# Six-axis handling robot, 50 kg

**Who and why**
- Factories that load machines and stack goods lift parts of up to 50 kg by hand or hoist. They want a floor-mounted six-axis industrial robot arm to do it.
- Volume: 600 a year.

**Performance**
- Payload 50 kg, tool included, its centre up to 350 mm from axis 5 and 250 mm from axis 6.
- Reach 2,046 mm from axis 1 to the wrist centre. It works the full circle round its base, and also over the top to the rear.
- Speed: axes 1 to 3 170°/s, axes 4 and 5 250°/s, axis 6 350°/s.
- Wrist: bends at least 110° each way; axes 4 and 6 turn at least 320° each way.
- Repeatability ±0.07 mm.

**Size and mass**
- At most 700 kg complete.
- Fixed part, with cable connectors, within 900 x 700 mm of floor.

**Must fit**
- Four M24 floor anchors on 470 x 480 mm.
- Tool face ISO 9409-1-80-6-M8.
- Our cabinet: 200 V servo supply, 24 V, two power cables and one signal cable.
- Twelve user wires (24 V, 1 A) and a 6 mm air hose, led along the arm to the elbow.
- A removable open frame with an air coupling for tools of up to 5 kg, within 210 mm across and 75 mm ahead of the tool face.

**Safety and service**
- ISO 10218-1. Mechanical stops on axes 1 to 3 hold the loaded arm at full speed.
- The arm holds still when power fails, and knows its position afterwards.
- Any motor can be changed on site.
- Indoors, 0 to 45 °C, dust and oil mist; no grease on the goods.

**Who makes it**
- A robot builder with its own foundry and machine shop. It can't grind gear flanks or cut spiral bevel teeth.

**Design reasoning**

**What the stretched arm asks**

The basic static case is the arm straight out and level, with the load 350 mm beyond the wrist centre. I split the reach into 145 mm from the swivel axis S to the shoulder L, 870 mm of lower arm, and a forearm of 1,025 mm set 110 mm off the elbow U: 145 + 870 + √(1,025² + 110²) = 2,046 mm.

With first mass estimates (wrist 15 kg, forearm 22, elbow casing 100, lower arm 80), the shoulder must hold 9.81 x (50 x 2.25 + 15 x 1.90 + 22 x 1.47 + 100 x 0.87 + 80 x 0.4) = 2,870 N m. The elbow must hold about 960 N m if the casing balances about its own axis. With the load also 250 mm off axis 6, turned upward, and the forearm dipped to suit, each rises by about 20 N m, to 2,890 and 980. Both numbers are large, so every kilogram forward of the shoulder counts.

**No parallel link**

The elbow motor could sit low on the turret and drive through a parallel link. But full reach needs the elbow straight, and there the link has no lever left. Working over the top also means passing through that position. So the elbow gets its own drive and turns from -80° to +190° on the lower arm, with 0° at a right angle.

**Where the wrist motors go**

Motors in the wrist would save two long shafts. They weigh 4.2 kg each, and the pair adds 8.4 x 9.81 x 1.03 = 85 N m at the elbow: 1,065 N m, more than the 1,030 I can get there. I put them behind the elbow, where they help to balance the casing, and run two concentric shafts through a hollow forearm.

The large reductions sit after the shafts, in the wrist. The inner shaft then carries 390 / 33 / 0.85 = 14 N m, losses included, where the tool axis gives 390. At 350°/s it turns at 58.3 x 33 = 1,925 rpm. At 19.9 mm across it would whirl at about 2,800 rpm. Whirl speed goes with diameter, so a 14 mm shaft would whirl at about 1,970, right at running speed.

**Six drives**

Each axis has a 200 V servo motor with brake and absolute encoder, and a cycloidal reducer whose main bearings carry the joint; the bend joint has a ball bearing on its other side as well.

- S: 3.7 kW, 129 to 1. 28.3 rpm x 129 = 3,660 rpm, within the motor's 4,000.
- L: 28.4 N m x 129 x 0.85 = 3,110 N m, against 2,890.
- U: 7.6 x 160.5 x 0.85 = 1,037 N m, limited to 1,030, against 980.
- Roll R: limited to 265 N m. With the wrist bent, the load's centre lies up to √(350² + 250²) = 430 mm from this axis: 211 N m, and about 12 of the head.
- Bend B: 205 N m, against 50 x 9.81 x 0.35 = 172 and the same 12. With the 250 mm offset turned into the bend's plane it would be 223, so there the load's centre must stay within the brief's 350 mm.
- Tool T: 153 N m, against 50 x 9.81 x 0.25 = 123.

The S bearings are rated for 8,820 N m of tilt. The stretched arm gives about 3,250 at rest. The roll unit's bearings take 1,850 N m and see about 700.

**Getting wires through a full turn**

A motor on the swivel axis would be simplest, but the harness would then have to wind round the outside. I move motor S 80 mm aside. A 17-tooth pinion drives a 63-tooth centre gear on a hollow reducer, and the wires rise through a 56 mm acetal liner. The elbow is built the same way. The shoulder needs no hollow, because the harness loops past it on the far side and enters the lower arm there. No wire through S is over 6 mm²; motor L gets two to each pole. The wires lie loose in both hollow joints so that each can twist, and are clamped beyond them. User wires and hose end at the front of the casing. No wire enters the forearm.

**A stop beyond half a turn**

Two fixed lugs can't allow a full circle, because they have width. So the turret's lug pushes a slider along a slot in the base, and the slider stops 1° past either half turn. Each end of the slider carries a steel tube, 25 x 2.5 mm. The drive's peak gives 3,675 N m / 0.211 m = 17 kN, or 99 MPa in the tube, which it bears. In a runaway the tube should fold at about 70 kN over 33 mm and is then renewed. Shoulder and elbow have polyurethane buffers 2° beyond their ranges.

**Castings and gears**

At 600 a year, large hollow links suit sand casting: the cores make the cable rooms, and pattern changes stay easy. Die-casting tools of that size wouldn't earn their place, and welded links would need many parts and still need milling. Base and turret are iron, since their mass loads neither shoulder nor elbow. The castings beyond the shoulder are A356 aluminium; iron at the same walls would weigh 2.7 times as much, and the shoulder has only 8% to spare.

Sand casting asks for draft, 3 mm of stock on milled faces, and 6 mm between large raw faces that pass each other. The lower arm is a box about 190 x 110 mm with 14 mm walls. At mid-length it sees about 1,840 N m, or 5 MPa, so strength doesn't set its size.

Spur gears are hobbed and case-hardened. The right-angle pairs in the wrist have straight teeth, since we can't cut spiral ones, and each is set with shims. The wrist is held on the forearm by twelve M6 tie rods tightened from the forearm's root, which keeps screw heads off the slim end. Friction holds 12 x 12 kN x 0.037 m x 0.15 = 800 N m, against a roll peak of 568.

The tool frame is two discs on four posts, with the air coupling in the rear disc.

**Building and servicing it**

Base, reducer S and turret go together upside down, then stand on the floor plate. Shoulder drive and lower arm follow, then the casing with its elbow drive. The roll drive goes in before the wrist, which is built and shimmed on the bench and bolted on with the forearm. Shafts, motor plate and wrist motors enter from behind; the harness, the covers and the tool frame come last.

Motor S lifts out with its pinion and bearing. L comes off sideways, U leaves through the casing's side once both flat covers are off, B and T through the rear. Motor R moves out past the casing's nose. The arm must be propped before L or U comes off, and the tool before R, B or T, because the brake goes with the motor. A worn wrist is exchanged together with its forearm: that is the price of the hidden tie rods.

**Check against the brief**

- Payload: not shown at the shoulder, where 8% is left on estimated masses. At the elbow to be tested: 5% is left if the casing balances, but the roll drive's 18 kg ahead of the axis outweighs the wrist motors behind it and may use that up. Both moments must first be worked out from the masses of the drawn pieces; if either exceeds its drive's rating, the castings must lose weight or the drive must grow. The three wrist reducers are made to order, so their ratings need the supplier's confirmation.
- Reach: met, 2,046 mm in front and 870 + 1,031 - 145 = 1,756 mm over the top to the rear. Full circle: met, ±180°.
- Speeds: met by motor speed, with 3,660 of 4,000 rpm at S and L, 28.3 x 160.5 = 4,550 of 5,000 at U, and under 4,000 of 5,000 at R, B and T; cycle times to be tested.
- Wrist: met, ±125° of bend and ±360° on axes 4 and 6.
- Repeatability ±0.07 mm: not shown, to be tested. Play at the S gear alone is 0.08 mm at 63 mm radius. Through 34.9 to 1 that is 0.08 mm at the stretched tool face. Ground flanks would allow less play. The play of all six axes must be added up before release; if it is too much, the S gears must be bought ground.
- Mass: met by estimate, 618 kg with floor plate and frame.
- Floor space: met, 770 x 600 mm with connectors.
- Anchors, tool face, cabinet cables and user lines: met, with four 28 mm holes on 470 x 480 mm, six M8 on an 80 mm circle, two power sockets and one for signals, and twelve 1 A wires with a 6 mm hose.
- Tool frame: met, 186 mm across and 64 mm ahead of the face. A plain front ring would give a tool nothing to be screwed to, so it has four M6 threads on a 136 mm circle; a 5 kg tool weighs only 49 N.
- Stops on S, L and U: missed. The tube on S takes 70 kN x 33 mm = 2,300 J. The arm brings about 2,200 J with the load's centre at the tool face, or 2,400 J at 350 mm from axis 5. The motor's rotor adds about 400 J, and a live drive more. The slider also tips and may bend its keeper plate. The tube must take 2,400 + 400 + 3,675 x 0.033 / 0.211 = 3,375 J, so with a tenth in hand for the estimated masses it needs a thicker wall that folds at 1.1 x 3,375 J / 33 mm = 113 kN, and slider, keeper, lug and the slot's ends in the base must be sized for that. A drop test must settle tube and keeper. At L the masses above bring 443 kg m² x 2.97² / 2 = 1,950 J, the rotor (6.4 kg, 90 mm across) about 475 J, and weight and live drive (2,890 + 7,780) x 0.016 / 0.217 = 790 J. That is 3,215 J, or 201 kN over all 16 mm of the polyurethane, far more than it can take. At U the masses bring 119 x 2.97² / 2 = 525 J, the rotor (1.7 kg, 55 mm across) about 75 J, and weight and drive (980 + 2,900) x 0.016 / 0.175 = 355 J: 955 J, or 60 kN, still too much. Both joints need longer, folding buffers, over whose stroke weight and drive add still more; they may cost some range and must be drop-tested too.
- Position after a power cut: met by absolute encoders and two backup cells. Holding: to be tested. Each motor has a brake, but L's must hold up to 2,890 / 129 = 22 N m, which its supplier has to confirm.
- Motor changes: met in the layout, to be tried on the first arm. R is the tight one.
- Grease, dust, oil mist and 0 to 45 °C: gear rooms have lip seals, O-rings or liquid gasket. The covers of turret, lower arm and casing lie on flat rubber gaskets, 1 mm thick, because oil mist would creep between bare metal faces to the wires; to be tested. Heat isn't shown: how warm motors U, B and T get in the closed casing at 45 °C has to be worked out.
- ISO 10218-1: to be assessed with the cabinet.

The first lower arms and casings should be X-rayed, because their heavy hubs are where shrinkage would collect. The twist life of the harness also needs a test.

The model that follows doesn't show the changes to the stops yet. No arm is released until they are made and the stops have held in the drop test.

design.py (build123d, millimetres) builds the pieces and their assembly, and ends with product, the parts list, where each made piece names the folder of its shop programs. Its other words: bodies: what moves as one, the first standing still; joins: how the copies of a body hold; joints: a tree, each at 0 in the pose drawn; stops: copies that meet at the end of a range; couples: gears, screws, belts and cables; order: each copy with the way it comes from, and how far; show: about six seconds of the product at work; stands: false if it is held, hung or bolted down; mounted: what a wall, door or bench holds; yearly: how many are made in a year; spec: the ratings, loads, sizes and flows of such a product; drives: what moves each axis; tools: tool points with their payload; harnesses: wires and cables with their ends, holds and runs, cut to length. Part 1 of 5:

FILE: design.py
"""Six-axis handling robot, 50 kg payload and 2,046 mm reach: axes S, L, U, R, B and T."""

import math
from bisect import bisect
from functools import cache
from itertools import accumulate
from typing import NamedTuple

from build123d import *


# Axes and pose
PLATE_T = 25  # floor plate
L_OUT, L_UP = 145, 540  # shoulder axis, from the swivel axis and the base's foot
LOWER_ARM = 870
ELBOW_OFFSET = 110
FOREARM = 1025
FLANGE_OUT = 175  # wrist centre to tool flange
LEAN = 16.5  # lower arm above level, to the rear
RISE = 6  # forearm above level

# Shop allowances
STOCK = 3  # on cast faces that are machined
LEAD = 0.5  # lead-in chamfer
EDGE_BREAK = 0.4  # on cut edges that a hand meets
SLOT_PLAY = 0.5  # each way along a dowel's slot
SEAL_CONE = 20  # degrees, on an end that is pushed through a lip seal (DIN 3760)
CAST_GAP = 6  # between raw faces of large castings that pass each other
PROUD = 0.5  # a hub beyond its shaft's end, so that the end screw clamps it
SLIP = 0.04  # off a spigot
MILLED = 0.05  # on a seat of over 100, which is beyond the boring head and is milled
PRESS = 0.03  # on a ground pin that is pressed in
GRIP = 0.01  # on a bearing ring that is pressed: shaft m5, bore N7. Where a press can't reach the other ring, that one slides, on h6 or in H7
SEAL_PRESS = 0.16  # on a lip seal's rubber rim (DIN 3760)
BOND = 0.02  # in a bearing seat, for retaining compound
SHIM = 0.5  # DIN 988, picked in steps of 0.05 to set each mitre pair's backlash
GASKET, GASKET_SHUT = 1, 0.8  # flat rubber, free and screwed down
CORD, CORD_W, CORD_DEEP = 2, 2.8, 1.6  # O-rings and their grooves
PITCH = {3: 0.5, 4: 0.7, 5: 0.8, 6: 1, 8: 1.25, 10: 1.5, 12: 1.75, 16: 2, 20: 2.5}
CLEAR = {3: 3.4, 4: 4.5, 5: 5.5, 6: 6.6, 8: 9, 10: 11, 12: 13.5, 20: 22}
HEAD = {3: 5.5, 4: 7, 5: 8.5, 6: 10, 8: 13, 10: 16, 12: 18, 20: 30}  # ISO 4762
HEXAGON = {3: 2.5, 4: 3, 5: 4, 6: 5, 8: 6, 10: 8, 12: 10, 20: 17}
WASHERS = {8: (8.4, 16, 1.6), 10: (10.5, 20, 2), 12: (13, 24, 2.5)}  # captive on their screws (ISO 10644), 300 HV. On aluminium an M8 is tightened to 22 kN, which is 160 MPa under its washer
END_WASHER = (5.5, 18, 2)  # DIN 440
PINION_WASHER = (6.4, 25, 4)  # hardened: it bridges the bores of pinions R, B and T
KEY_W, KEY_L, KEY_DEEP = 4, 14, 2.5  # DIN 6885 A
CIRCLIP = {10: (9.6, 1, 3.3, 1.8), 12: (11.5, 1, 3.3, 1.8), 30: (28.6, 1.5, 5, 3.5), 40: (37.5, 1.75, 6, 4.4), 45: (42.5, 1.75, 6.7, 4.7)}  # DIN 471: groove, thickness, lug, back
SIDES = {"+X": (1, 0, 0), "-X": (-1, 0, 0), "+Y": (0, 1, 0), "-Y": (0, -1, 0), "+Z": (0, 0, 1), "-Z": (0, 0, -1)}
CENTRE = ((0, 0),)


# Outlines are corners (u, v, radius). Across X they are (y, z), across Y (x, z), across Z (x, y).
def polar(radius, angle, at=(0, 0)):
    return at[0] + radius * math.cos(math.radians(angle)), at[1] + radius * math.sin(math.radians(angle))


def circle_of(count, diameter, start=0, at=(0, 0)):
    return [polar(diameter / 2, start + 360 * k / count, at) for k in range(count)]


def rect(u0, u1, v0, v1, radius):
    return [(u0, v0, radius), (u1, v0, radius), (u1, v1, radius), (u0, v1, radius)]


def square(side, radius, at=(0, 0)):
    return rect(at[0] - side / 2, at[0] + side / 2, at[1] - side / 2, at[1] + side / 2, radius)


def half_round(r):
    return [(r, 0, 0), (r, r, r), (-r, r, r), (-r, 0, 0)]


def mirrored(half):
    return [*half, *((u, -v, *rest) for u, v, *rest in reversed(half) if v)]


def bends(corners):
    """Each corner with its radius, the ways to its two neighbours, and half its angle."""
    spots = [Vector(u, v) for u, v, _ in corners]
    for k, here in enumerate(spots):
        a, b = (spots[k - 1] - here).normalized(), (spots[(k + 1) % len(spots)] - here).normalized()
        yield here, corners[k][2], a, b, math.acos(a.dot(b)) / 2


def inset(corners, by, least=3):
    """The outline moved inward, or outward if by is negative."""
    area = sum(p[0] * q[1] - p[1] * q[0] for p, q in zip(corners, [*corners[1:], corners[0]]))
    moved = []
    for here, radius, a, b, half in bends(corners):
        step = by * math.copysign(1, b.cross(a).Z * area)
        spot = here + (a + b).normalized() * (step / math.sin(half))
        moved.append((spot.X, spot.Y, max(radius - step, least)))
    return moved


class Reducer(NamedTuple):
    """A bought reducer. Its flange seats on z = 0, the input looks down and the output up."""
    bought: str
    ratio: float
    grams: tuple  # case, output, input
    flange: float
    thick: float
    bolts: tuple  # count, circle, thread
    body: float
    depth: float
    high: float  # output face above the seat
    out: float
    out_bolts: tuple
    bore: float
    shaft: float
    end: tuple = ()  # input end: diameter, length, bolt circle, thread
    ring: float = 0  # bore of the O-ring under an output that is open to the grease
    passage: float = 0  # where a grease passage leaves that output, between two bolts
    hub: float = 0  # the keyed H7 bore of an input that takes a gear's shank


class Motor(NamedTuple):
    """A bought AC servo motor. Its flange seats on z = 0, the shaft looks up and the sockets toward +x."""
    bought: str
    grams: tuple  # stator, rotor, brake, encoder
    side: float
    thick: float
    circle: float
    screw: int
    pilot: float
    lengths: tuple  # to the end of stator, brake and encoder
    cap: float
    shaft: tuple  # diameter, shoulder, end, key width, end thread
    power: tuple  # socket: out from the axis, back from the flange, diameter


class Turned(NamedTuple):
    """A turned shape along z: steps (diameter, up to z), outside and inside, from start on."""
    start: float
    outer: tuple
    inner: tuple = ()
    lead: float = LEAD
    cones: tuple = (0, 0)  # across the tip of a seal's lead-in, at the start and at the end


class Cut(NamedTuple):
    """A machined feature, reached from one side. level: the finished face, or the mouth of a hole."""
    kind: str
    side: str
    level: float
    at: tuple
    d: float = 0
    depth: float = 0
    cored: float = 0
    pitch: float = 0


def faced(side, level, corners, depth=STOCK, cutter=0):
    """cutter: the size of a face or side mill that runs round inside the outline, where an end mill's holder has no room."""
    return Cut("face", side, level, corners, cutter, depth)


def bored(side, level, d, depth, cored=0, at=CENTRE):
    return Cut("bore", side, level, at, d, depth, cored)


def swept(side, level, d, depth, at):
    """A cored room, its wall cleared by a face mill."""
    return Cut("sweep", side, level, at, d, depth)


def seat(side, level, d, depth, cored=0, at=CENTRE):
    """An H7 bore with a lead-in."""
    return Cut("seat", side, level, at, d, depth, cored)


def fitted(side, level, d, depth, cored=0, at=CENTRE):
    """An H7 bore that is entered from behind."""
    return Cut("fit", side, level, at, d, depth, cored)


def drilled(side, level, d, depth, at):
    return Cut("drill", side, level, at, d, depth)


def spotted(side, level, d, depth, at):
    """A flat counterbore or spot face."""
    return Cut("spot", side, level, at, d, depth)


def ringed(side, level, inner, outer, depth, at=CENTRE):
    return Cut("ring", side, level, at, outer, depth, inner)


def spigot(side, level, d, depth, cast, at=CENTRE):
    return Cut("spigot", side, level, at, d, depth, cast)


def grooved(side, level, d, width, bore, at=CENTRE):
    """A groove in the wall of a bore."""
    return Cut("groove", side, level, at, d, width, bore)


def reamed(side, level, d, depth, at):
    return Cut("ream", side, level, at, d, depth)


def slotted(side, level, d, depth, at, toward=(0, 0)):
    """A dowel's slot, H7 across. It points toward the pilot or dowel that locates the piece, and only clocks it."""
    angle = math.degrees(math.atan2(toward[1] - at[1], toward[0] - at[0]))
    return Cut("slot", side, level, circle_of(2, 2 * SLOT_PLAY, angle, at), d, depth)


def slot_outline(ends, d):
    a, b = (Vector(*end) for end in ends)
    along = (b - a).normalized() * (d / 2)
    across = along.rotate(Axis.Z, 90)
    return [(p.X, p.Y, d / 2) for p in (a - along - across, b + along - across, b + along + across, a - along + across)]


def tapped(side, level, d, depth, at, pitch=0):
    return Cut("tap", side, level, at, d, depth, pitch=pitch or PITCH[d])


def broken(side, level, at=CENTRE):
    """An edge break round the rim of each face on that level that surrounds one of these places."""
    return Cut("break", side, level, at, depth=EDGE_BREAK)


def corded(d, middle):
    """The turned steps of a spigot up to the end of its O-ring groove."""
    return (d - SLIP, middle - CORD_W / 2), (d - 2 * CORD_DEEP, middle + CORD_W / 2)


S_REDUCER = Reducer("hollow cycloidal reducer RV-200C, 34.86 to 1, 1960 N m, with main bearings for 8820 N m", 34.86, (29500, 25400, 700), 347, 50, (16, 320, 12), 280, 28, 70, 260, (16, 210, 12), 70, 84, (100, 8, 87, 5), 240, 78.75)
L_REDUCER = Reducer("cycloidal reducer RV-320E, 129 to 1, 3136 N m, with main bearings and input gear", 129, (24000, 20000, 1100), 325, 30, (16, 304, 10), 284, 45, 70, 245, (16, 200, 12), 0, 32, (), 228, 168.75)
U_REDUCER = Reducer("hollow cycloidal reducer RV-120C, 36.75 to 1, 1176 N m, with main bearings", 36.75, (10700, 8160, 640), 250, 22, (12, 233, 8), 215, 24, 48, 190, (12, 150, 10), 70, 84, (100, 8, 87, 5), 174, 15)
R_REDUCER = Reducer("hollow one-stage cycloidal reducer, size 170, 59 to 1, 420 N m, sealed, with main bearings for 1850 N m, bore 46", -59, (6500, 2300, 800), 175, 14, (12, 158, 6), 140, 40, 42, 118, (12, 88, 8), 46, 55, (64, 8, 55, 4))
B_REDUCER = Reducer("one-stage cycloidal reducer, size 133, 41 to 1, 245 N m, 612 at peak, sealed, with main bearings", -41, (1800, 2400, 200), 133, 14, (16, 123, 5), 110, 5, 57, 94, (12, 72, 8), 26, 40, hub=20)
T_REDUCER = Reducer("one-stage cycloidal reducer, size 134 short, 33 to 1, 167 N m, 412 at peak, sealed, with main bearings", -33, (2250, 550, 200), 134, 9, (12, 122, 5), 96, 33, 15, 88, (12, 64, 6), 22, 30, hub=12)
S_MOTOR = Motor("AC servo motor 200 V 3.7 kW, 23.6 N m, to 4000 rpm, flange 180, with 24 V brake and absolute encoder", (14500, 5500, 3200, 450), 180, 18, 200, 12, 114.3, (158, 186, 232), 90, (35, 5, 55, 10, 8), (125, 134, 35))
L_MOTOR = S_MOTOR._replace(bought="AC servo motor 200 V 4.5 kW, 28.4 N m, to 4000 rpm, flange 180, with 24 V brake and absolute encoder", grams=(16600, 6400, 3200, 450), lengths=(174, 202, 248), power=(125, 150, 35))
U_MOTOR = Motor("AC servo motor 200 V 2 kW, 7.6 N m, to 5000 rpm, flange 110, with 24 V brake and absolute encoder", (5200, 1700, 1100, 250), 110, 12, 130, 8, 95, (132, 166, 202), 70, (19, 4, 35, 6, 6), (62, 112, 17))
R_MOTOR = Motor("flat AC servo motor 200 V 1.5 kW, 4.8 N m, to 5000 rpm, flange 150, with 24 V brake and absolute encoder", (5200, 1500, 1300, 280), 150, 12, 172, 8, 95, (96, 117, 160), 72, (19, 4, 26, 6, 6), (82, 80, 0))
WRIST_MOTOR = Motor("AC servo motor 200 V 1 kW, 3.2 N m, to 5000 rpm, flange 80, with 24 V brake and absolute encoder", (2500, 900, 600, 200), 80, 10, 90, 6, 70, (104, 136, 172), 48, (19, 16, 56, 6, 6), (47, 86, 17))
OPEN_MOTORS = (S_MOTOR, L_MOTOR, R_MOTOR)  # these stand outside the castings
SEAL, ROLL_SEAL = (70, 90, 10), (35, 47, 7)  # on both cable tubes, and on the bend shaft
HEAD_SEAL, BEND_SEAL, TWIST_SEAL = (45, 55, 4), (30, 42, 7), (12, 22, 7)  # at joint B, and on the two mitre pinions
TUBE_COLLAR, TUBE_RING = (84, 4), 14
TUBE_L, LINER_FLANGE = 146, 74
CABLE_TUBE = Turned(-TUBE_COLLAR[1], ((TUBE_COLLAR[0] - SLIP, 0), *corded(SEAL[0], TUBE_RING), (SEAL[0] - SLIP, TUBE_L)), ((LINER_FLANGE + 0.4, -2), (62, TUBE_L)), 1, (0, 66))
TUBE_LINER = Turned(-30, ((61.6, -TUBE_COLLAR[1]), (LINER_FLANGE, -2), (61.6, TUBE_L + 4)), ((56, TUBE_L + 4),), 1)  # the harness slides on it as it twists
GLAND_BORE, GLAND_HOLE, GLAND_SCREWS = 23, 38, 54
CLIP_REACH = {23: 20, 32: 24}  # P-clips: from the bundle to the screw

# Spur gears: tooth counts
MODULE, HEAD_MODULE = 2, 1.5
S_TEETH, U_TEETH = (17, 63), (19, 83)  # pinion, centre gear
R_TEETH, WRIST_TEETH = (20, 32), (21, 40)  # pinion, wheel: at full speed no wrist spur gear passes 8.3 m/s, and no mitre gear 5 m/s
IDLER_TEETH, HEAD_TEETH = 47, 30
GEAR_W, HEAD_GEAR_W, CENTRE_GEAR_W = 16, 11, 18
BACKLASH = 0.04
BEND_MITRE, TWIST_MITRE = 28, 20

# Floor plate and base; z from the base's foot
FLOOR_PLATE = rect(-285, 285, -300, 300, 6)
FLOOR_HOLES, FLOOR_HOLE_D = mirrored([(-235, -240), (235, -240)]), 28
ANCHORS = mirrored([(-200, -153), (-115, -195), (115, -195), (200, -153)])
FOOT = mirrored([(-240, -150, 30), (-188, -222, 35), (-96, -222, 60), (0, -180, 130), (96, -222, 60), (188, -222, 35), (240, -150, 30)])
BASE_WALL = mirrored([(-230, -112, 14), (-182, -112, 8), (-174, -127, 12), (-126, -127, 40), (0, -208, 170), (122, -130, 8), (140, -165, 13), (169, -165, 13), (172, -126, 8), (200, -126, 8)])
FOOT_T, DRUM_R, DRUM_H, BASE_CEILING = 27, 183, 132, 100
S_OUTPUT = 132  # the reducer's output face
S_OUTLET = ("+Y", 179, 116)  # grease: side, level, height
BOX_END, BOX_HALF, BOX_TOP = 385, 128, 160
HOOD = mirrored([(250, -70, 32), (212, -118, 8), (368, -118, 10)])
HOOD_TOP, HOOD_WALL, HOOD_SEAT = 232, 6, 220
HOOD_OPENING, PANEL_OPENING = rect(262, 350, -88, 88, 12), rect(-104, 104, 27, 141, 8)
HOOD_SCREWS = mirrored([(238, -103), (354, -103)])
BOARD_AT, BOARD_Z, BOARD_SIZE = 307, 214, (84, 160)
BOARD_HOLES = mirrored([(-36, -74), (36, -74)])
CELLS = [(-26, -54), (-26, 54)]  # the plus pins of the two holders
CELL_PEGS = [(x + u, y + v) for x, y in CELLS for u, v in ((2.75, 6), (49.23, -6))]
BOARD_SCREWS = [(BOARD_AT + u, v) for u, v in BOARD_HOLES]
PANEL, PANEL_T = rect(-126, 126, 8, 160, 6), 5
PANEL_SCREWS = [(u, v) for u in (-116, 0, 116) for v in (18, 151)]
SOCKET_Z = 84
SOCKETS = {"Signal": [(-80, SOCKET_Z)], "Power": [(-26, SOCKET_Z), (28, SOCKET_Z)]}
SOCKET_HALF = {"Signal": 29.5, "Power": 46}  # heavy-duty housings, sizes 6B and 16B: screws 32 x 70 and 32 x 103
SOCKET_HOLES = {kind: mirrored([(-16, -half - 5.5), (16, -half - 5.5)]) for kind, half in SOCKET_HALF.items()}
PANEL_WINDOWS = [rect(u - 17.5, u + 17.5, v - half + 5, v + half - 5, 3) for kind, half in SOCKET_HALF.items() for u, v in SOCKETS[kind]]
SOCKET_SCREWS = [(a + u, b + v) for kind, centres in SOCKETS.items() for a, b in centres for u, v in SOCKET_HOLES[kind]]
BASE_USER, BASE_AIR = (82, 104), (82, 58)
PLATE_EARTH = (82, 130)  # bonds the plate and the connectors' housings
BASE_CLIP = (150, 0)  # on a bracket that comes out with the harness, through the cable box
BRACKET, BRACKET_Z, BRACKET_T = rect(135, 330, -10, 40, 6), 22, 5
BRACKET_SCREWS = [(282, 26), (318, 26)]

# The swivel's trailing stop. The turret's lug takes a slider along, until one of its two buffers meets the slot's end, 1 degree past either half turn.
SLIDER_X, SLIDER_TRAVEL, SLIDER_PLAY = 211, 33, 0.3
SLIDER_FOOT, SLIDER_FLOOR = (32, 56), BOX_TOP - 32  # across, along
SLIDER_NOSE, SLIDER_TOP = (20, 26), 200
SLIDER_ROOT = (40, 179)  # the nose's root: along, top
BUFFER, BUFFER_SOCKET, BUFFER_STROKE = (25, 2.5, 50), 3, 33  # across, wall, long
BUFFER_Y, BUFFER_AT = SLIDER_FOOT[1] / 2 - BUFFER_SOCKET, (SLIDER_X, (SLIDER_FLOOR + BOX_TOP) / 2)
SLIDER_SLOT, KEEPER_SLOT = (rect(SLIDER_X - half, SLIDER_X + half, -reach, reach, 4) for half, reach in (
    (SLIDER_FOOT[0] / 2 + SLIDER_PLAY, BUFFER_Y + BUFFER[2] + SLIDER_TRAVEL),
    (SLIDER_NOSE[0] / 2 + 2 * SLIDER_PLAY, SLIDER_ROOT[0] / 2 + SLIDER_TRAVEL + BUFFER_STROKE + 2),
))
KEEPER, KEEPER_T = mirrored([(248, -69, 30), (215, -111, 4), (179, -111, 4)]), 12
KEEPER_SCREWS = [(SLIDER_X + across, 22 * k) for across in (-24.5, 24.5) for k in range(-2, 3)]
SWIVEL_LUG, SWIVEL_LUG_Z = rect(-SLIDER_X - 13, -SLIDER_X + 19, -16, 16, 3), 184

# Turret; x and y from the swivel axis, z from the base's foot
S_SEAT = S_OUTPUT + S_REDUCER.high
S_ANGLE = -57
S_MOTOR_AT, S_MOTOR_Z = polar(MODULE * sum(S_TEETH) / 2, S_ANGLE), 455
S_SEAL_Z, DECK_Z = 266, 248
PINION_BEARING = (40, 62, 12)  # 6908
PINION_TUBE_Z, PINION_WEB = (270, 440), rect(20, 56, -112, -96, 2)  # the tube round pinion S, and the web that joins it to the pedestal's wall
TAB, TAB_TOP = rect(-184, -128, 56, 92, 6), 760
L_AT = (-L_OUT, L_UP)
DISC_R, DISC_NEAR, L_SEAT, L_MOTOR_Y = 190, 38, 102, -10
PEDESTAL_END = 197
PEDESTAL = [(-48, 240, 6), (PEDESTAL_END, 240, 6), (PEDESTAL_END, 392, 24), (140, 452, 24), (-48, 452, 8)]
TURRET_COVER = [(44, 260, 10), (196, 260, 10), (196, 386, 16), (138, 443, 16), (44, 443, 10)]
TURRET_COVER_Y, TURRET_COVER_T = -172, 12
TURRET_COVER_SCREWS = [(54, 431), (184, 384), (185, 272), (54, 272)]
COVER_TAPS = [(u, v) for u in (72, 154) for v in (307, 350)]
COVER_PADS = [(110, 394), (137, 394)]
EYES = [(-354, 68, 600), (162, 72, 622)]  # each ring turns clear of the casting as it is screwed home
FRONT_EAR_HOLE, EAR_HOLE = (-284, 714), (-14, 744)
S_PORTS, L_PORTS = [(-82, -60), (-84, -34)], [(-172, 650), (-104, 646)]  # grease inlet and air vent; each outlet lies beyond its reducer
PORT_Z, PORT_Y = 340, 27
STOP_L, STOP_W, STOP_H, STOP_PITCH = 64, 30, 20, 40  # the buffers of shoulder and elbow
STOP_R, STOP_Y = 217, 124
STOP_PADS = [("+Z", L_UP - STOP_H, (STOP_R - L_OUT, STOP_Y), 0), ("-X", STOP_H - L_OUT, (STOP_Y, L_UP - STOP_R), 90)]
STOP_DOG = (2, 43)  # on the lower arm's hub: it meets a buffer 2 degrees past each end of the range
HARNESS_TOP = 404  # both bundles rise along axis S to just under the turret's ceiling
TURRET_GLAND = (24, HARNESS_TOP)
TURRET_CLIP = (112, 8, HARNESS_TOP)
LEAD_WINDOW, LEAD_WALL = rect(-160, -132, 342, 410, 8), (44, 56)  # the leads of motors S and L come out here, through a grommet
LEAD_HOLES = {"L": (18, (-146, 357)), "S": (13, (-146, 380)), "L encoder": (6, (-152, 398)), "S encoder": (6, (-140, 398))}

# Lower arm
ARM_ROWS = [(40, -150, 146), (130, -124, 148), (210, -84, 148), (280, -55, 145), (335, -46, 144), (580, -46, 145), (660, -52, 142), (745, -86, 132), (850, -116, 118)]
ARM_NEAR, ARM_FAR, ARM_WALL = 150, 260, 14
HUB_NEAR, HUB_FAR = 146, 264
L_OUTPUT = L_SEAT + L_REDUCER.high
U_SEAT = 112
U_OUTPUT = U_SEAT + U_REDUCER.high
HUB_PLATE = 22
ELBOW_AT = (LOWER_ARM, 0)
ARM_COVER = rect(358, 518, -6, 94, 5)
ARM_COVER_SCREWS = [(u, v) for u in (367, 509) for v in (3, 85)]
SHOULDER_COVER_D, ELBOW_COVER_D = 276, 220
SHOULDER_COVER_SCREWS, ELBOW_COVER_SCREWS = circle_of(6, SHOULDER_COVER_D - 20, 30), circle_of(4, ELBOW_COVER_D - 20, 45, ELBOW_AT)
ARM_CLIP = (438, 234, 38)
ARM_OUTLETS = [("-X", -179, L_OUTPUT, L_REDUCER, (0, 0)), ("+X", LOWER_ARM + 131, U_OUTPUT, U_REDUCER, ELBOW_AT)]  # the grease leaves through the hubs' plates
ELBOW_STOP_R, ELBOW_STOP_Y, ELBOW_BLOCK = 175, 131, (-20, 40)  # a block on the arm with a buffer on each side
ELBOW_LUG_Y = 148
ELBOW_PADS = [(side, level, (LOWER_ARM - ELBOW_STOP_R, ELBOW_STOP_Y), 0) for side, level in zip(("-Z", "+Z"), ELBOW_BLOCK)]
ELBOW_DOGS = (282, 8)  # on the casing: each meets its buffer 2 degrees past an end of the range
SHEET = 2.5  # flat covers
SHOULDER_COVER_T = 5

# Casing; x and z from the elbow axis, the forearm toward -x
R_AT = (0, ELBOW_OFFSET)
CASING_BOX = rect(-212, 110, -10, 256, 14)
CASING_FRONT, CASING_REAR, CASING_SIDE, CASING_WALL = -84, 155, -215, 9
LOBE_R = 134
CASING_LOBE = [(-198, 52, 10), (-198, -75, 12), (-82, -106, 20), (29, -186, 118), (110, -78, 14), (109, -12, 40), (117, 64, 30), (106, 98, 10), (-80, 98, 6), (-80, 52, 4)]
SIDE_COVER = [(-123, 52, 3), (-123, -95, 3), *CASING_LOBE[2:]]
FRONT_COVER = [*CASING_LOBE[:2], (-124, -94.7, 3), (-124, 52, 3)]
SIDE_COVER_SCREWS = [(-70, 89), (101, 87), (102, 9), (7, -131), (-112, -89), (-114, 47)]
FRONT_COVER_SCREWS = [(-190, 44), (-190, -69), (-133, 47), (-135, -84)]
SPARE_HOLES, SPARE_HOLE_D = [(-152, 18), (-152, -55)], 14  # for a user's leads, closed by blanking plugs
REAR_SCREWS = [(u, v) for u in (-199, 97) for v in (3, 243)]
REAR_BREAK, REAR_END, REAR_LUG = 212, 245, 10
REAR_SPOT_D, REAR_SPOT = 12, 2  # the spot face under each screw head
U_ANGLE, R_ANGLE, B_ANGLE, T_ANGLE = 190, 160, 180, 67.5  # where each motor lies round its gear
U_MOTOR_AT, U_MOTOR_Y = polar(MODULE * sum(U_TEETH) / 2, U_ANGLE), 20
U_SEAL_Y = 62
PINION_SPAN, IDLER_SPAN = (MODULE * (teeth + IDLER_TEETH) / 2 for teeth in R_TEETH)
R_IDLER_AT, R_MOTOR_AT = polar(IDLER_SPAN, R_ANGLE, R_AT), polar(IDLER_SPAN + PINION_SPAN, R_ANGLE, R_AT)
B_MOTOR_AT, T_MOTOR_AT = (polar(MODULE * sum(WRIST_TEETH) / 2, angle, R_AT) for angle in (B_ANGLE, T_ANGLE))
GEAR_ROOM = [(-186, 114, 28), (-126, 63, 28), (44, 63, 30), (44, 136, 14), (72, 160, 24), (72, 233, 32), (-30, 233, 30), (-186, 208, 28)]
GEAR_ROOM_WEBS = [rect(40, 74, 44, 140, 2), rect(-56, 66, 236, 250, 2)]  # join that room's wall to the wall of U and to the roof
MOTOR_PLATE = [(-197, 109, 38), (-130, 52, 38), (50, 52, 20), (50, 128, 4), (66, 128, 8), (88, 150, 16), (88, 244, 40), (-31, 244, 40), (-197, 217, 38)]
MOTOR_PLATE_SCREWS = [(-191.5, 160), (-160, 85), (-20, 57.5), (38, 64), (81, 186), (-40, 237), (-130, 222.5)]
MOTOR_PLATE_DOWELS = [(-191.5, 180), (10, 57.5)]
MOTOR_PLATE_X, MOTOR_PLATE_T = 19, 15
MOTOR_FACE = MOTOR_PLATE_X + MOTOR_PLATE_T
# A 6902, between a lip and a snap ring in the motor plate, locates the twist shaft; a 6802 on that shaft locates the bend shaft in the same way
PLATE_BEARING_X, SHAFT_BEARING_X = MOTOR_PLATE_X + 2, -7
SNAP_RINGS, SNAP_T, SNAP_W = {24: 24.8, 28: 28.8}, 1.2, 1.75  # bore and groove; thickness, width
END_CAP = (28, 4, 0.8)  # closes that bore: across, deep, wall
GEAR_FLOOR = -70
ROLL_FLOAT = 1  # reducer R alone locates the roll tube, so the 6809 stands clear of its seat's floor
GEAR_SWEEP = 90  # the cored wall is milled clear of gears B and T
R_GEAR_X, B_GEAR_X, T_GEAR_X = -68, -22, 2
R_SEAT, R_CLOCK = -283, 9
USER_X, CASING_USER, CASING_AIR = -204, (-160, -12), (-150, -46)
CASING_CLIP = (-24, -125, 14)
U_PORT_Z, U_PORT = -138, (0, 79)  # grease inlet
GEAR_INLET, GEAR_OUTLET = ("+Y", 109, (-58, 220)), ("+Z", 256, (-30, -165))  # at opposite ends of the gear room
R_LEAD_HOLE, R_ENCODER_HOLE = (-176, 66), (-135, 29)
GROMMETS, GROMMET_WALL = [(CASING_FRONT + 1, R_LEAD_HOLE), (CASING_LOBE[0][0], R_ENCODER_HOLE)], 11

# Earth screws, one in each of these castings: side, level, place
EARTHS = {"base": ("+Z", 22, (285, -45)), "turret": ("-Y", TURRET_CLIP[1], (TURRET_CLIP[0], TURRET_CLIP[2] - 50)), "lower arm": ("-Y", ARM_CLIP[1], (484, 60)), "casing": ("-Y", -190, (92, -40))}

# Forearm; x from the elbow along axis R
R_OUTPUT = R_SEAT - R_REDUCER.high
FOREARM_ROOT, FLUTE_START, FOREARM_END = -348, -421, -860
FOREARM_SHAPE = [(77, FOREARM_ROOT + STOCK, 0), (76, FLUTE_START, 2), (72, FLUTE_START - 2, 0), (69, -460, 200), (52.5, -572, 150), (51, -740, 0), (48.5, FOREARM_END - STOCK, 0)]
FOREARM_BOLTS = circle_of(10, 128)
FLUTE_FLOOR, FLUTE_SEAT = 54.5, rect(FLUTE_START - 10.5, FLUTE_START, -12.5, 12.5, 4)  # each flute's end is milled flat for a washer
FOREARM_PILOT = 108
FOREARM_BOSSES = [(-722, 0), (-841, 0)]
# Twelve tie rods at 12 kN each hold the wrist against 800 N m by friction; their nuts lie in the forearm's open root
WRIST_BOLTS, WRIST_FLANGE_T = circle_of(12, 74, 15), 16
TIE_ROD_L, TIE_ROD_IN, TIE_SEAT, TIE_FLANGE_T = 515, 13, -368, 24
WRIST_DOWELS = mirrored([(0, -39)])
ROLL_FLANGE_T = R_OUTPUT - FOREARM_ROOT
ROLL_GUIDE = 36  # this bore centres the bend shaft before its cone meets the seal
ROLL_FLANGE = Turned(-20, ((160, ROLL_FLANGE_T), (FOREARM_PILOT - SLIP, ROLL_FLANGE_T + 5)), ((143, -2.5), (R_REDUCER.out + SLIP, 0), (58, 3), (ROLL_GUIDE, ROLL_FLANGE_T - 2), (ROLL_SEAL[1], ROLL_FLANGE_T + 5)))
ROLL_FLANGE_GRIP = 15

# Wrist; from the wrist centre, the flange toward -x. Rows: x, y from, y to, half height, fullness
WRIST_END = FOREARM + FOREARM_END
WRIST_ROWS = [(-8, -45, 46, 44, 4), (30, -47, 46, 45, 4), (58, -46, 45, 43, 3), (82, -44, 42, 41, 2.5), (115, -40, 40, 39, 2), (140, -44, 44, 44, 2), (WRIST_END + STOCK, -48.5, 48.5, 48.5, 2)]
HEAD_ROWS = [(-151, -68, 68, 68, 2), (-130, -68, 73, 69, 2.2), (-103, -67, 84, 70, 3), (-70, -64, 90, 73, 4.5), (-36, -64, 91, 80, 6)]
HEAD_RELIEF = mirrored([(-63, -8, 12), (-112, -81, 6), (-112, -120, 3), (120, -120, 3)])  # lets the head swing 125 degrees past the neck
B_SEAT, RING_NEAR, RING_R = 54, 46, 91
B_OUTPUT = B_SEAT + B_REDUCER.high
HEAD_PILOT, BEND_COVER_CIRCLE = 140, 161
BEND_COVER_SCREWS, BEND_COVER_DOWEL = circle_of(8, BEND_COVER_CIRCLE, 22.5), [(-BEND_COVER_CIRCLE / 2, 0)]
BEND_COVER = Turned(-2.5, ((HEAD_PILOT - SLIP, 0), (2 * RING_R, 9), (120, 16)), ((B_REDUCER.out + 2 * SLIP, 0), (B_REDUCER.bore, 4), (9, 16)))
B_OUTPUT_DOWEL = [(21, 0)]  # clocks the cover on the reducer; the twelve screws hold 1,140 N m by friction
WRIST_PORT_Z = -47.5  # grease outlet
HEAD_PORT_Y, HEAD_PORT = 92, (-106, 0)  # grease inlet of the last mitre pair's room
HEAD_OUTLET = ("-Z", -42, (-95, -12))  # across that room, sunk below the sweep of the wrist's neck
T_SEAT = -148
T_OUTPUT = T_SEAT - T_REDUCER.high
HEAD_SPAN = HEAD_MODULE * HEAD_TEETH
IDLER_AT, CROSS_AT = (-HEAD_SPAN, 0), (-2 * HEAD_SPAN, 0)
GEAR_CASE = mirrored([(-122, -46, 16), (56, -46, 22)])
CASE_IN, CASE_FLOOR, CASE_OUT, COVER_SEAT, COVER_OUT = -52, -68, -70, -78, -95
COVER_FLOOR = -86.5
BODY_FACE, HEAD_BEARING_Y, TRUNNION_END = -50, -59, -66  # the trunnion carries the seal's sleeve, then the 6808
HEAD_FLOAT = 0.5  # reducer B alone locates the head, so the 6808 stands clear of the sleeve
SLEEVE_L = BODY_FACE - HEAD_BEARING_Y - HEAD_FLOAT
SEAL_SLEEVE = Turned(0, ((HEAD_SEAL[0], SLEEVE_L),), ((40 + SLIP, SLEEVE_L),), 0.3, (0, 43))
CASE_SCREWS, THROUGH_SCREWS, GEAR_COVER_SCREWS = mirrored([(-89, -36)]), mirrored([(-108, -35)]), mirrored([(38, -31)])
GEAR_COVER_PORTS = [("+Z", 46, (CROSS_AT[0], -78)), ("-Z", -46, (0, -78))]  # grease in and out
CROSS_BOSS = 44
CROSS_BEARINGS, SPACER_L = (31, 53), 14  # along a cross shaft from its apex
CROSS_GEAR = 71
CARTRIDGE_BEARINGS, MITRE_BEARINGS, CARTRIDGE_RING = (36, 66), (26, 99), 150
BEND_SEAL_X, TWIST_SEAL_X = 60, 42  # the shoulders behind the two seals
CARTRIDGE = Turned(36, ((59, 96), *corded(60, CARTRIDGE_RING), (60 - SLIP, WRIST_END), (63.6, WRIST_END + 4), (56 - SLIP, WRIST_END + 11)), ((47, 45), (BEND_SEAL[1], BEND_SEAL_X), (36, 63), (43, 66), (47, 76), (50, WRIST_END + 11)))
BEND_SPLINE, TWIST_SPLINE = (29.8, 26, 8, 82, 104), (11.8, 10, 4, 110, 126)  # six flutes: outside, root, flute, from, to
SPLINE_FLOAT = 1.5  # both long shafts stand clear of the flutes' ends, for their tolerances and the forearm's growth with heat

# Tool flange ISO 9409-1-80-6-M8, and the tool on it
FLANGE_T = FLANGE_OUT + T_OUTPUT
TOOL_FLANGE = Turned(-2.5, ((100, FLANGE_T),), ((T_REDUCER.out + SLIP, 0), (9, FLANGE_T - 6), (50, FLANGE_T)))
TOOL_BOLTS, TOOL_DOWEL = circle_of(6, 80, 45), [polar(40, 255)]
TOOL_D, TOOL_PLATE_T, POST_L = 186, 10, 44
TOOL_POSTS, TOOL_AIR = circle_of(4, 170), [polar(82, 171)]
TOOL_PLATE = Turned(-5, ((50 - SLIP, 0), (TOOL_D, TOOL_PLATE_T)), ((30, TOOL_PLATE_T),))
TOOL_RING = Turned(-20, ((152, 0), (TOOL_D, TOOL_PLATE_T)), ((120, TOOL_PLATE_T),), 1)
TOOL_POST = Turned(0, ((10, POST_L),))

# Zeroing holes, H7, a pair across each joint: side, level, diameter, depth, place. At its zero a pin passes through both holes of S and of L,
# and a gauge with two pins enters those of the other axes
S_ZERO = (-210, 50)
ZERO_HOLES = {
    "base": ("+Z", DRUM_H - 4, 10, 16, S_ZERO), "swivel dog": ("+Z", 238, 10, 35, S_ZERO),
    "turret ear": ("-Y", 72, 12, 23, FRONT_EAR_HOLE), "shoulder dog": ("-Y", STOP_Y - 15, 12, 18, (FRONT_EAR_HOLE[1] - L_UP, -FRONT_EAR_HOLE[0] - L_OUT)),
    "elbow hub": ("+Z", 128, 6, 9, (LOWER_ARM, 160)), "casing barrel": ("-X", -LOBE_R - 1, 6, 9, (98, 0)),
    "casing nose": ("+Z", ELBOW_OFFSET + 93, 4, 7, (-268, 0)), "roll flange": ("-Y", -80, 4, 7, (0, 8)),
    "wrist body": ("-Y", 42, 4, 7, (0, -70)), "head ring": ("-Y", RING_NEAR, 4, 7, (0, -85)),
    "head nose": ("+Z", 71, 4, 9, (-126, 0)), "tool flange": ("-Y", -50, 4, 5, (0, 6)),
}


# ---------------------------------------------------------------- features

def point(side, level, u=0, v=0):
    return Vector({"X": (level, u, v), "Y": (u, level, v), "Z": (u, v, level)}[side[-1]])


def plane(side, level, at=(0, 0), turn=0):
    """The plane that looks to that side, its x turned from u toward v."""
    return Plane(point(side, level, *at), point(side, 0, *polar(1, turn)), SIDES[side])


def rounded_face(corners, lay):
    """A face with rounded corners; lay takes (u, v) into space."""
    arcs = []
    for here, radius, a, b, half in bends(corners):
        run = radius / math.tan(half)
        spots = [here + a * run, here + (a + b).normalized() * (radius / math.sin(half) - radius), here + b * run] if radius else [here]
        arcs.append([lay(p.X, p.Y) for p in spots])
    edges = []
    for before, arc in zip([arcs[-1], *arcs], arcs):
        if (arc[0] - before[-1]).length > 1e-6:
            edges.append(Edge.make_line(before[-1], arc[0]))
        if len(arc) > 1:
            edges.append(Edge.make_three_point_arc(*arc))
    return Face(Wire(edges))


def outline(axis, level, corners):
    return rounded_face(corners, lambda u, v: point(axis, level, u, v))


def merge(lump, blend, mode):
    """Joins a body to the part that is being built, with a fillet where they meet."""
    add(lump, mode=mode)
    if blend:
        fillet(edges(Select.NEW), blend)


def block(axis, start, end, corners, draft=0, edge=0, foot=0, blend=0, mode=Mode.ADD):
    """Extrudes an outline from start to end, with draft, and rounds its end (edge) and its start (foot)."""
    way, face = point(axis, end - start).normalized(), outline(axis, start, corners)
    with BuildPart(mode=Mode.PRIVATE) as lump:
        extrude(face if face.normal_at().dot(way) > 0 else outline(axis, start, corners[::-1]), abs(end - start), taper=draft)
        for radius, which in ((edge, -1), (foot, 0)):
            if radius:
                fillet(lump.faces().sort_by(Axis((0, 0, 0), way))[which].edges(), radius)
    merge(lump.part, blend, mode)


def barrel(axis, shape, at=CENTRE, mode=Mode.ADD, blend=0):
    """Revolves a line of (radius, level, fillet) about each centre."""
    half = [(0, shape[0][1], 0), *shape, (0, shape[-1][1], 0)]
    merge([Solid.revolve(rounded_face(half, lambda r, level: point(axis, level, *polar(r, 268, centre))), 360, Axis(point(axis, 0, *centre), point(axis, 1))) for centre in at], blend, mode)


def boss(axis, start, end, d, at=CENTRE, draft=0, edge=0, blend=0, mode=Mode.ADD):
    barrel(axis, [(d / 2 + abs(end - start) * math.tan(math.radians(draft)), start, 0), (d / 2, end, edge)], at, mode, blend)


def tap_drill(cut):
    """Diameter and full depth of the hole under a thread or a reamer."""
    if cut.kind == "ream":
        return cut.d - 0.2, cut.depth + 0.5
    return round(cut.d - cut.pitch + 0.01, 1), cut.depth + 2 * cut.pitch


def rims(solid, cut):
    """The outlines that an edge break follows."""
    lay = plane(cut.side, cut.level)
    wires = [face.outer_wire() for face in solid.faces().filter_by(lay) if abs(lay.to_local_coords(face.center()).Z) < 1e-3]
    return [wire for wire in wires if any(Face(wire).is_inside(point(cut.side, cut.level, *at)) for at in cut.at)]


def machine(cuts):
    """Takes the machined features off the part that is being built."""
    tools = []
    for cut in cuts:
        way, r = Vector(SIDES[cut.side]), cut.d / 2
        if cut.kind == "face":
            tools.append(Solid.extrude(outline(cut.side, cut.level, cut.at), way * (cut.depth + 0.2)))
            continue
        if cut.kind == "slot":
            tools.append(Solid.extrude(outline(cut.side, cut.level, slot_outline(cut.at, cut.d)), way * -cut.depth))
            continue
        half = [(r, 0), (r, -cut.depth), (0, -cut.depth - (0.364 * r if cut.kind == "drill" else 0))]
        if cut.kind == "seat":
            half = [(r + LEAD, 0), (r, -LEAD), *half[1:]]
        if cut.kind in ("tap", "ream"):
            d, deep = tap_drill(cut)
            half = [*half[:2], (d / 2, -cut.depth), (d / 2, -deep), (0, -deep - 0.182 * d)]
        if cut.kind == "spigot":
            half = [(r - LEAD, 0), (r, -LEAD), *half[1:]]
        half = [*half[:-1], (cut.cored / 2, -cut.depth), (cut.cored / 2, 0)] if cut.kind in ("spigot", "ring") else [(0, 0), *half]
        tool = Solid.revolve(Face(Wire.make_polygon([(u, 0, v) for u, v in half])), 360, Axis.Z)
        tools += [plane(cut.side, cut.level, centre, 33) * tool for centre in cut.at]
    if tools:
        add(tools, mode=Mode.SUBTRACT)


def finished(blank, cuts):
    with BuildPart() as part:
        add(blank)
        machine([cut for cut in cuts if cut.kind != "break"])
        if sharp := [edge for cut in cuts if cut.kind == "break" for rim in rims(part.part, cut) for edge in rim.edges()]:
            chamfer(list(dict.fromkeys(sharp)), EDGE_BREAK)
    return part.part


def stepped(start, steps, lead, way):
    """The line (radius, z) of turned steps, with a lead-in on each edge but those of circlip and O-ring grooves. way: 1 outside, -1 inside."""
    line, levels = [], [start, *(z for _, z in steps)]
    for k, (d, _) in enumerate(steps):
        for z, other, inward in ((levels[k], k - 1, 1), (levels[k + 1], k + 1, -1)):
            inside = 0 <= other < len(steps)
            drop = way * (d - steps[other][0]) / 2 if inside else 9
            groove = inside and 0 < other < len(steps) - 1 and levels[other + 1] - levels[other] < 3 and way * (steps[2 * other - k][0] - steps[other][0]) > 0
            size = min(lead, drop, (levels[k + 1] - levels[k]) / 2.5) if d and drop > 0 and not groove else 0
            line += [(d / 2 - way * size, z), (d / 2, z + inward * size)][::inward] if size else [(d / 2, z)]
    return [p for p, before in zip(line, [(-1, 0), *line]) if math.dist(p, before) > 1e-6]


def lines_of(shape):
    """The outer and the inner line of a turned shape, both toward +z."""
    outer = stepped(shape.start, shape.outer, shape.lead, 1)
    for tip, k, inward in zip(shape.cones, (0, -1), (1, -1)):
        if tip:
            radius, z = shape.outer[k][0] / 2, outer[k][1]
            outer[k], outer[k + inward] = (tip / 2, z), (radius, z + inward * (radius - tip / 2) / math.tan(math.radians(SEAL_CONE)))
    return outer, stepped(shape.start, shape.inner or ((0, shape.outer[-1][1]),), shape.lead, -1)


def spin(outer, inner, mode=Mode.ADD):
    revolve(Face(Wire.make_polygon([(r, 0, z) for r, z in [*outer, *inner[::-1]]])), Axis.Z, mode=mode)


def turn(shape):
    spin(*lines_of(shape))


def section(x, y0, y1, z0, z1, n, slope):
    """A full, round-cornered outline across X. n: 2 an ellipse, 6 nearly square; both halves lean in from the middle by slope."""
    y, half, mid, edges = (y0 + y1) / 2, (y1 - y0) / 2, (z0 + z1) / 2, []
    for high in (z1 - mid, z0 - mid):
        lean = slope * abs(high)
        turns = [k * math.pi / 400 for k in range(401)]
        rise = [abs(math.sin(t)) ** (2 / n) if 0 < k < 400 else 0 for k, t in enumerate(turns)]
        fine = [(y + (half - lean * r) * math.copysign(abs(math.cos(t)) ** (2 / n), math.cos(t)), mid + high * r) for t, r in zip(turns, rise)]
        run = [0, *accumulate(math.dist(a, b) for a, b in zip(fine, fine[1:]))]
        spots = [(bisect(run, s := run[-1] * k / 12) - 1, s) for k in range(1, 12)]
        between = [[a + (b - a) * (s - run[i]) / (run[i + 1] - run[i]) for a, b in zip(fine[i], fine[i + 1])] for i, s in spots]
        ways = [Vector(0, -lean, way * high).normalized() * (run[-1] / 12) for way in (1, -1)]
        edges.append(Edge.make_spline([Vector(x, *p) for p in (fine[0], *between, fine[-1])], ways, parameters=list(range(13)), scale=False))
    return Wire(edges)


def flowing(rows, count=14, draft=0, at=Plane.XY):
    """A smooth solid along X through rows (x, y0, y1, z0, z1, n), lofted at even steps on curves that don't overshoot them."""
    rates = [[(v - u) / (b[0] - a[0]) for u, v in zip(a, b)] for a, b in zip(rows, rows[1:])]
    slopes = [rates[0], *([2 * p * q / (p + q) if p * q > 0 else 0 for p, q in zip(a, b)] for a, b in zip(rates, rates[1:])), rates[-1]]
    wires = []
    for i in range(count):
        x = rows[0][0] + (rows[-1][0] - rows[0][0]) * i / (count - 1)
        k = min(bisect([row[0] for row in rows], x), len(rows) - 1) - 1
        h = rows[k + 1][0] - rows[k][0]
        t = (x - rows[k][0]) / h
        row = [(1 + 2 * t) * (1 - t) ** 2 * a + t * (1 - t) ** 2 * h * p + t * t * (3 - 2 * t) * b + t * t * (t - 1) * h * q for a, b, p, q in zip(rows[k], rows[k + 1], slopes[k], slopes[k + 1])]
        wires.append(at * section(*row, math.tan(math.radians(draft))))
    return Solid.make_loft(wires)


def half_tooth(teeth, module, radius):
    """Half the angle that an involute tooth of 20 degrees fills at that radius."""
    pitch_r, pressure = module * teeth / 2, math.radians(20)
    roll = math.acos(min(1, pitch_r * math.cos(pressure) / radius))
    return (math.pi - BACKLASH) * module / (4 * pitch_r) + math.tan(pressure) - pressure - math.tan(roll) + roll


def hob(teeth, module, start, end):
    """Cuts spur teeth, the first centred on +x."""
    pitch_r = module * teeth / 2
    root, tip = pitch_r - 1.25 * module, pitch_r + 1.05 * module
    low = max(root, pitch_r * math.cos(math.radians(20)))

    def flank(radius, way):
        return Vector(*polar(radius, way * math.degrees(math.pi / teeth - half_tooth(teeth, module, radius))), start)

    edges = [Edge.make_line(flank(root, -1), flank(root, 1)), Edge.make_three_point_arc(flank(tip, -1), (tip + module, 0, start), flank(tip, 1))]
    for way in (-1, 1):
        edges.append(Edge.make_three_point_arc(*(flank(r, way) for r in (low, (low + tip) / 2, tip))))
        if low > root:
            edges.append(Edge.make_line(flank(root, way), flank(low, way)))
    gap = Solid.extrude(Face(Wire(edges)), (0, 0, end - start))
    add([gap.rotate(Axis.Z, 360 * (k + 0.5) / teeth) for k in range(teeth)], mode=Mode.SUBTRACT)


def tip_of(teeth, module=MODULE):
    return module * (teeth + 2)


def keyway_top(bore, width):
    return bore / 2 + {4: 1.8, 6: 2.8, 10: 3.3}[width]  # DIN 6885


def keyway(bore, width, start, end):
    block("Z", start, end, rect(0, keyway_top(bore, width), -width / 2, width / 2, 0), mode=Mode.SUBTRACT)


def keyseat(d, middle):
    return faced("+X", d / 2 - KEY_DEEP, rect(-KEY_W / 2, KEY_W / 2, middle - KEY_L / 2, middle + KEY_L / 2, KEY_W / 2), KEY_DEEP)


def groove(d, start):
    """The turned step of a circlip groove."""
    return CIRCLIP[d][0], start + CIRCLIP[d][1] + 0.1


def spline_face(size, play=0):
    with BuildSketch(mode=Mode.PRIVATE) as lobes:
        Circle(size[0] / 2 + play)
        with PolarLocations((size[1] + size[2]) / 2, 6):
            Circle(size[2] / 2 - play, mode=Mode.SUBTRACT)
    return lobes.face()


def flutes(size):
    boss("Z", size[3], size[4], size[2], circle_of(6, size[1] + size[2]), mode=Mode.SUBTRACT)


def on_cone(teeth, height, scale=1):
    """(radius, z) on a mitre gear's back cone, that high above the pitch cone; the apex is the origin."""
    pitch_r, step = MODULE * teeth / 2, height / math.sqrt(2)
    return (pitch_r + step) * scale, (pitch_r - step) * scale


def mitre_gap(teeth):
    """One side of a mitre gear's tooth gap at the heel, from the root up: (x, y, z), the gap centred on +x."""
    count = teeth * math.sqrt(2)
    least, side = {BEND_MITRE: 1, TWIST_MITRE: 1.2}[teeth], []
    for share in (-1.25, -0.5, 0, 0.55, 1.15):
        radius = MODULE * (count / 2 + share)
        half = max(radius * (math.pi / count - half_tooth(count, MODULE, radius)), least + 0.1 * (share + 1.25))
        r, z = on_cone(teeth, share * MODULE)
        side.append((math.sqrt(r * r - half * half), half, z))
    return side


def mitre_lines(teeth, shank):
    """The turned lines of a mitre gear on its shank. The large ones are hollow at the toe, and the small ones run in that hollow."""
    outer, inner = lines_of(shank)
    toe = {BEND_MITRE: 0.775, TWIST_MITRE: 0.75}[teeth]
    head = [on_cone(teeth, MODULE, toe), on_cone(teeth, MODULE), (MODULE * teeth - shank.start, shank.start), (shank.outer[0][0] / 2, shank.start)]
    if not shank.inner:
        return head + outer[2:], [(0, head[0][1]), inner[-1]]
    floor, bore = 25.5, shank.inner[0][0] / 2
    return head + outer[2:], [(head[0][0] - 0.4, head[0][1]), (sum(head[0]) - 0.4 - floor, floor), (bore + 0.3, floor), (bore, floor + 0.3), *inner[2:]]

def mitre_teeth(teeth):
    side = mitre_gap(teeth)
    heel = [*(Vector(p) for p in side), Vector(side[-1][0] + 2, 0, side[-1][2] - 2), *(Vector(x, -y, z) for x, y, z in reversed(side))]
    heel = [p * (MODULE * teeth / (p.X + p.Z)) for p in heel]
    gap = Solid.make_loft([Wire.make_polygon([p * size for p in heel]) for size in (0.5, 1.1)], ruled=True)
    add([gap.rotate(Axis.Z, 360 * (k + 0.5) / teeth) for k in range(teeth)], mode=Mode.SUBTRACT)


def case_bolts(unit, at=(0, 0), start=0):
    return circle_of(*unit.bolts[:2], start + 180 / unit.bolts[0], at)


def output_bolts(unit, at=(0, 0)):
    return circle_of(*unit.out_bolts[:2], 0, at)


def input_top(unit):
    return unit.high + 1 if unit is R_REDUCER else min(20, unit.high - 10)


def motor_bolts(motor, at=(0, 0)):
    return circle_of(4, motor.circle, 45, at)


def ring_bore(motor):
    return 10 * math.ceil((motor.pilot + 5) / 10)


def passage(unit, at=(0, 0)):
    return tuple(round(c, 1) for c in polar(unit.out_bolts[1] / 2, unit.passage, at))


def face_groove(side, level, bore, at=(0, 0)):
    ring = bore + 2 * CORD - CORD_DEEP
    return ringed(side, level, ring - CORD_W, ring + CORD_W, CORD_DEEP, [at])


def motor_seat(side, level, motor, cored, at, thread):
    return [
        seat(side, level, motor.pilot + MILLED, 4, cored, [at]),
        face_groove(side, level, ring_bore(motor), at),
        tapped(side, level, motor.screw, thread, motor_bolts(motor, at)),
    ]


def gland_screws(at):
    return circle_of(2, GLAND_SCREWS, 45, at)


def earth_hole(body):
    side, level, at = EARTHS[body]
    return tapped(side, level, 5, 11, [at])


def pad_holes(pads):
    return [tapped(side, level, 6, 14, circle_of(2, STOP_PITCH, turned, at)) for side, level, at, turned in pads]


def zero_hole(name):
    *sizes, at = ZERO_HOLES[name]
    return reamed(*sizes, [at])


def grease_ports(side, level, reach, at):
    """Spot face, passage and thread, M10 x 1."""
    return [spotted(side, level + 8 * sum(SIDES[side]), 18, 8, at), drilled(side, level, 9, reach, at), tapped(side, level, 10, 11, at, 1)]


# ---------------------------------------------------------------- base

S_PASSAGE = passage(S_REDUCER)
S_OUTLET_AT = (S_PASSAGE[0], S_OUTLET[2])
FLOOR_PLATE_CUTS = [tapped("+Z", 0, 20, PLATE_T + 5, ANCHORS)]


def make_floor_plate():
    with BuildPart() as plate:
        block("Z", -PLATE_T, 0, FLOOR_PLATE)
        with Locations(*FLOOR_HOLES):
            Hole(FLOOR_HOLE_D / 2)
        chamfer(plate.faces().filter_by(Plane.XY).edges(), EDGE_BREAK)
        machine(FLOOR_PLATE_CUTS)
    return plate.part


@cache
def base_casting():
    with BuildPart() as room:
        barrel("Z", [(DRUM_R - 20, -10, 0), (DRUM_R - 24, BASE_CEILING, 10)])
        block("Z", -10, BASE_CEILING - 1, rect(-208, 224, -90, 90, 12), edge=8)
        block("Z", 10, 128, rect(196, BOX_END - 16, -113, 113, 12), edge=8, foot=6)
        block("Z", 135, SLIDER_FLOOR - 16, rect(190, 244, -120, 120, 3), edge=2, mode=Mode.SUBTRACT)  # under the stop's slot
        boss("Z", 5, EARTHS["base"][1], 18, [EARTHS["base"][2]], draft=5, mode=Mode.SUBTRACT)
        boss("Z", BASE_CEILING + 10, BASE_CEILING - STOCK, 240, draft=10, mode=Mode.SUBTRACT)
        boss("Z", 5, BRACKET_Z, 18, BRACKET_SCREWS, draft=5, mode=Mode.SUBTRACT)
        boss("Z", 90, 150, 65)
        block("Z", 120, 170, HOOD_OPENING)
        block("X", 360, 395, PANEL_OPENING)
    with BuildPart() as base:
        block("Z", 0, DRUM_H - 4, BASE_WALL, draft=1, edge=5)
        block("Z", -STOCK, FOOT_T, FOOT, draft=2, edge=3, blend=5)
        barrel("Z", [(DRUM_R + 1, 10, 0), (DRUM_R, 79, 20), (170, DRUM_H, 2)])
        boss("Y", 165, S_OUTLET[1], 22, [S_OUTLET_AT], draft=3, edge=1)
        block("Z", -STOCK, 148, rect(180, BOX_END - 4, -BOX_HALF - 1, BOX_HALF + 1, 8), draft=1, edge=3)  # cable box
        block("X", 320, BOX_END + STOCK, rect(-BOX_HALF - 2, BOX_HALF + 2, -STOCK, BOX_TOP + STOCK, 2), foot=1)
        block("Z", 140, BOX_TOP + STOCK, inset(HOOD, -2))
        block("Z", 120, BOX_TOP + STOCK, rect(178, 255, -120, 120, 6))
        boss("Z", DRUM_H - 5, S_OUTPUT + 2 * STOCK, S_REDUCER.out + 20, draft=5)
        add(room.part, mode=Mode.SUBTRACT)
    return base.part


BASE_CUTS = [
    faced("-Z", 0, rect(-300, 460, -290, 290, 40)),
    ringed("-Z", BASE_CEILING - STOCK, 180, 246, STOCK),
    drilled("-Z", 0, CLEAR[20], FOOT_T + 1, ANCHORS),
    drilled("-Z", BASE_CEILING, CLEAR[12], 40, output_bolts(S_REDUCER)),
    faced("+Z", BOX_TOP, rect(170, 398, -150, 150, 12)),
    faced("+Z", SLIDER_FLOOR, SLIDER_SLOT, BOX_TOP - SLIDER_FLOOR),
    bored("+Z", S_OUTPUT + 2 * STOCK, S_REDUCER.out + 30, STOCK, 65),
    seat("+Z", S_OUTPUT + STOCK, S_REDUCER.out, STOCK, 65),
    seat("+Z", S_OUTPUT, *TUBE_COLLAR, 65),
    face_groove("+Z", S_OUTPUT, S_REDUCER.ring),
    spotted("+Z", FOOT_T + 1, 40, 2, ANCHORS),
    tapped("+Z", BOX_TOP, 6, 12, HOOD_SCREWS),
    tapped("+Z", BOX_TOP, 8, 21, KEEPER_SCREWS),
    faced("+X", BOX_END, rect(-138, 138, -11, 171, 10)),
    tapped("+X", BOX_END, 6, 12, PANEL_SCREWS),
    broken("+Z", BOX_TOP, HOOD_SCREWS),
    broken("+X", BOX_END, PANEL_SCREWS),
]
BASE_HOLES = [
    earth_hole("base"),
    tapped("+Z", BRACKET_Z, 6, 13, BRACKET_SCREWS),
    *grease_ports(*S_OUTLET[:2], S_OUTLET[1] - S_PASSAGE[1] + 5, [S_OUTLET_AT])[1:],
    drilled("+Z", S_OUTPUT, 8, S_OUTPUT - S_OUTLET[2], [S_PASSAGE]),
    zero_hole("base"),
]


def make_base():
    return finished(base_casting(), BASE_CUTS + BASE_HOLES)
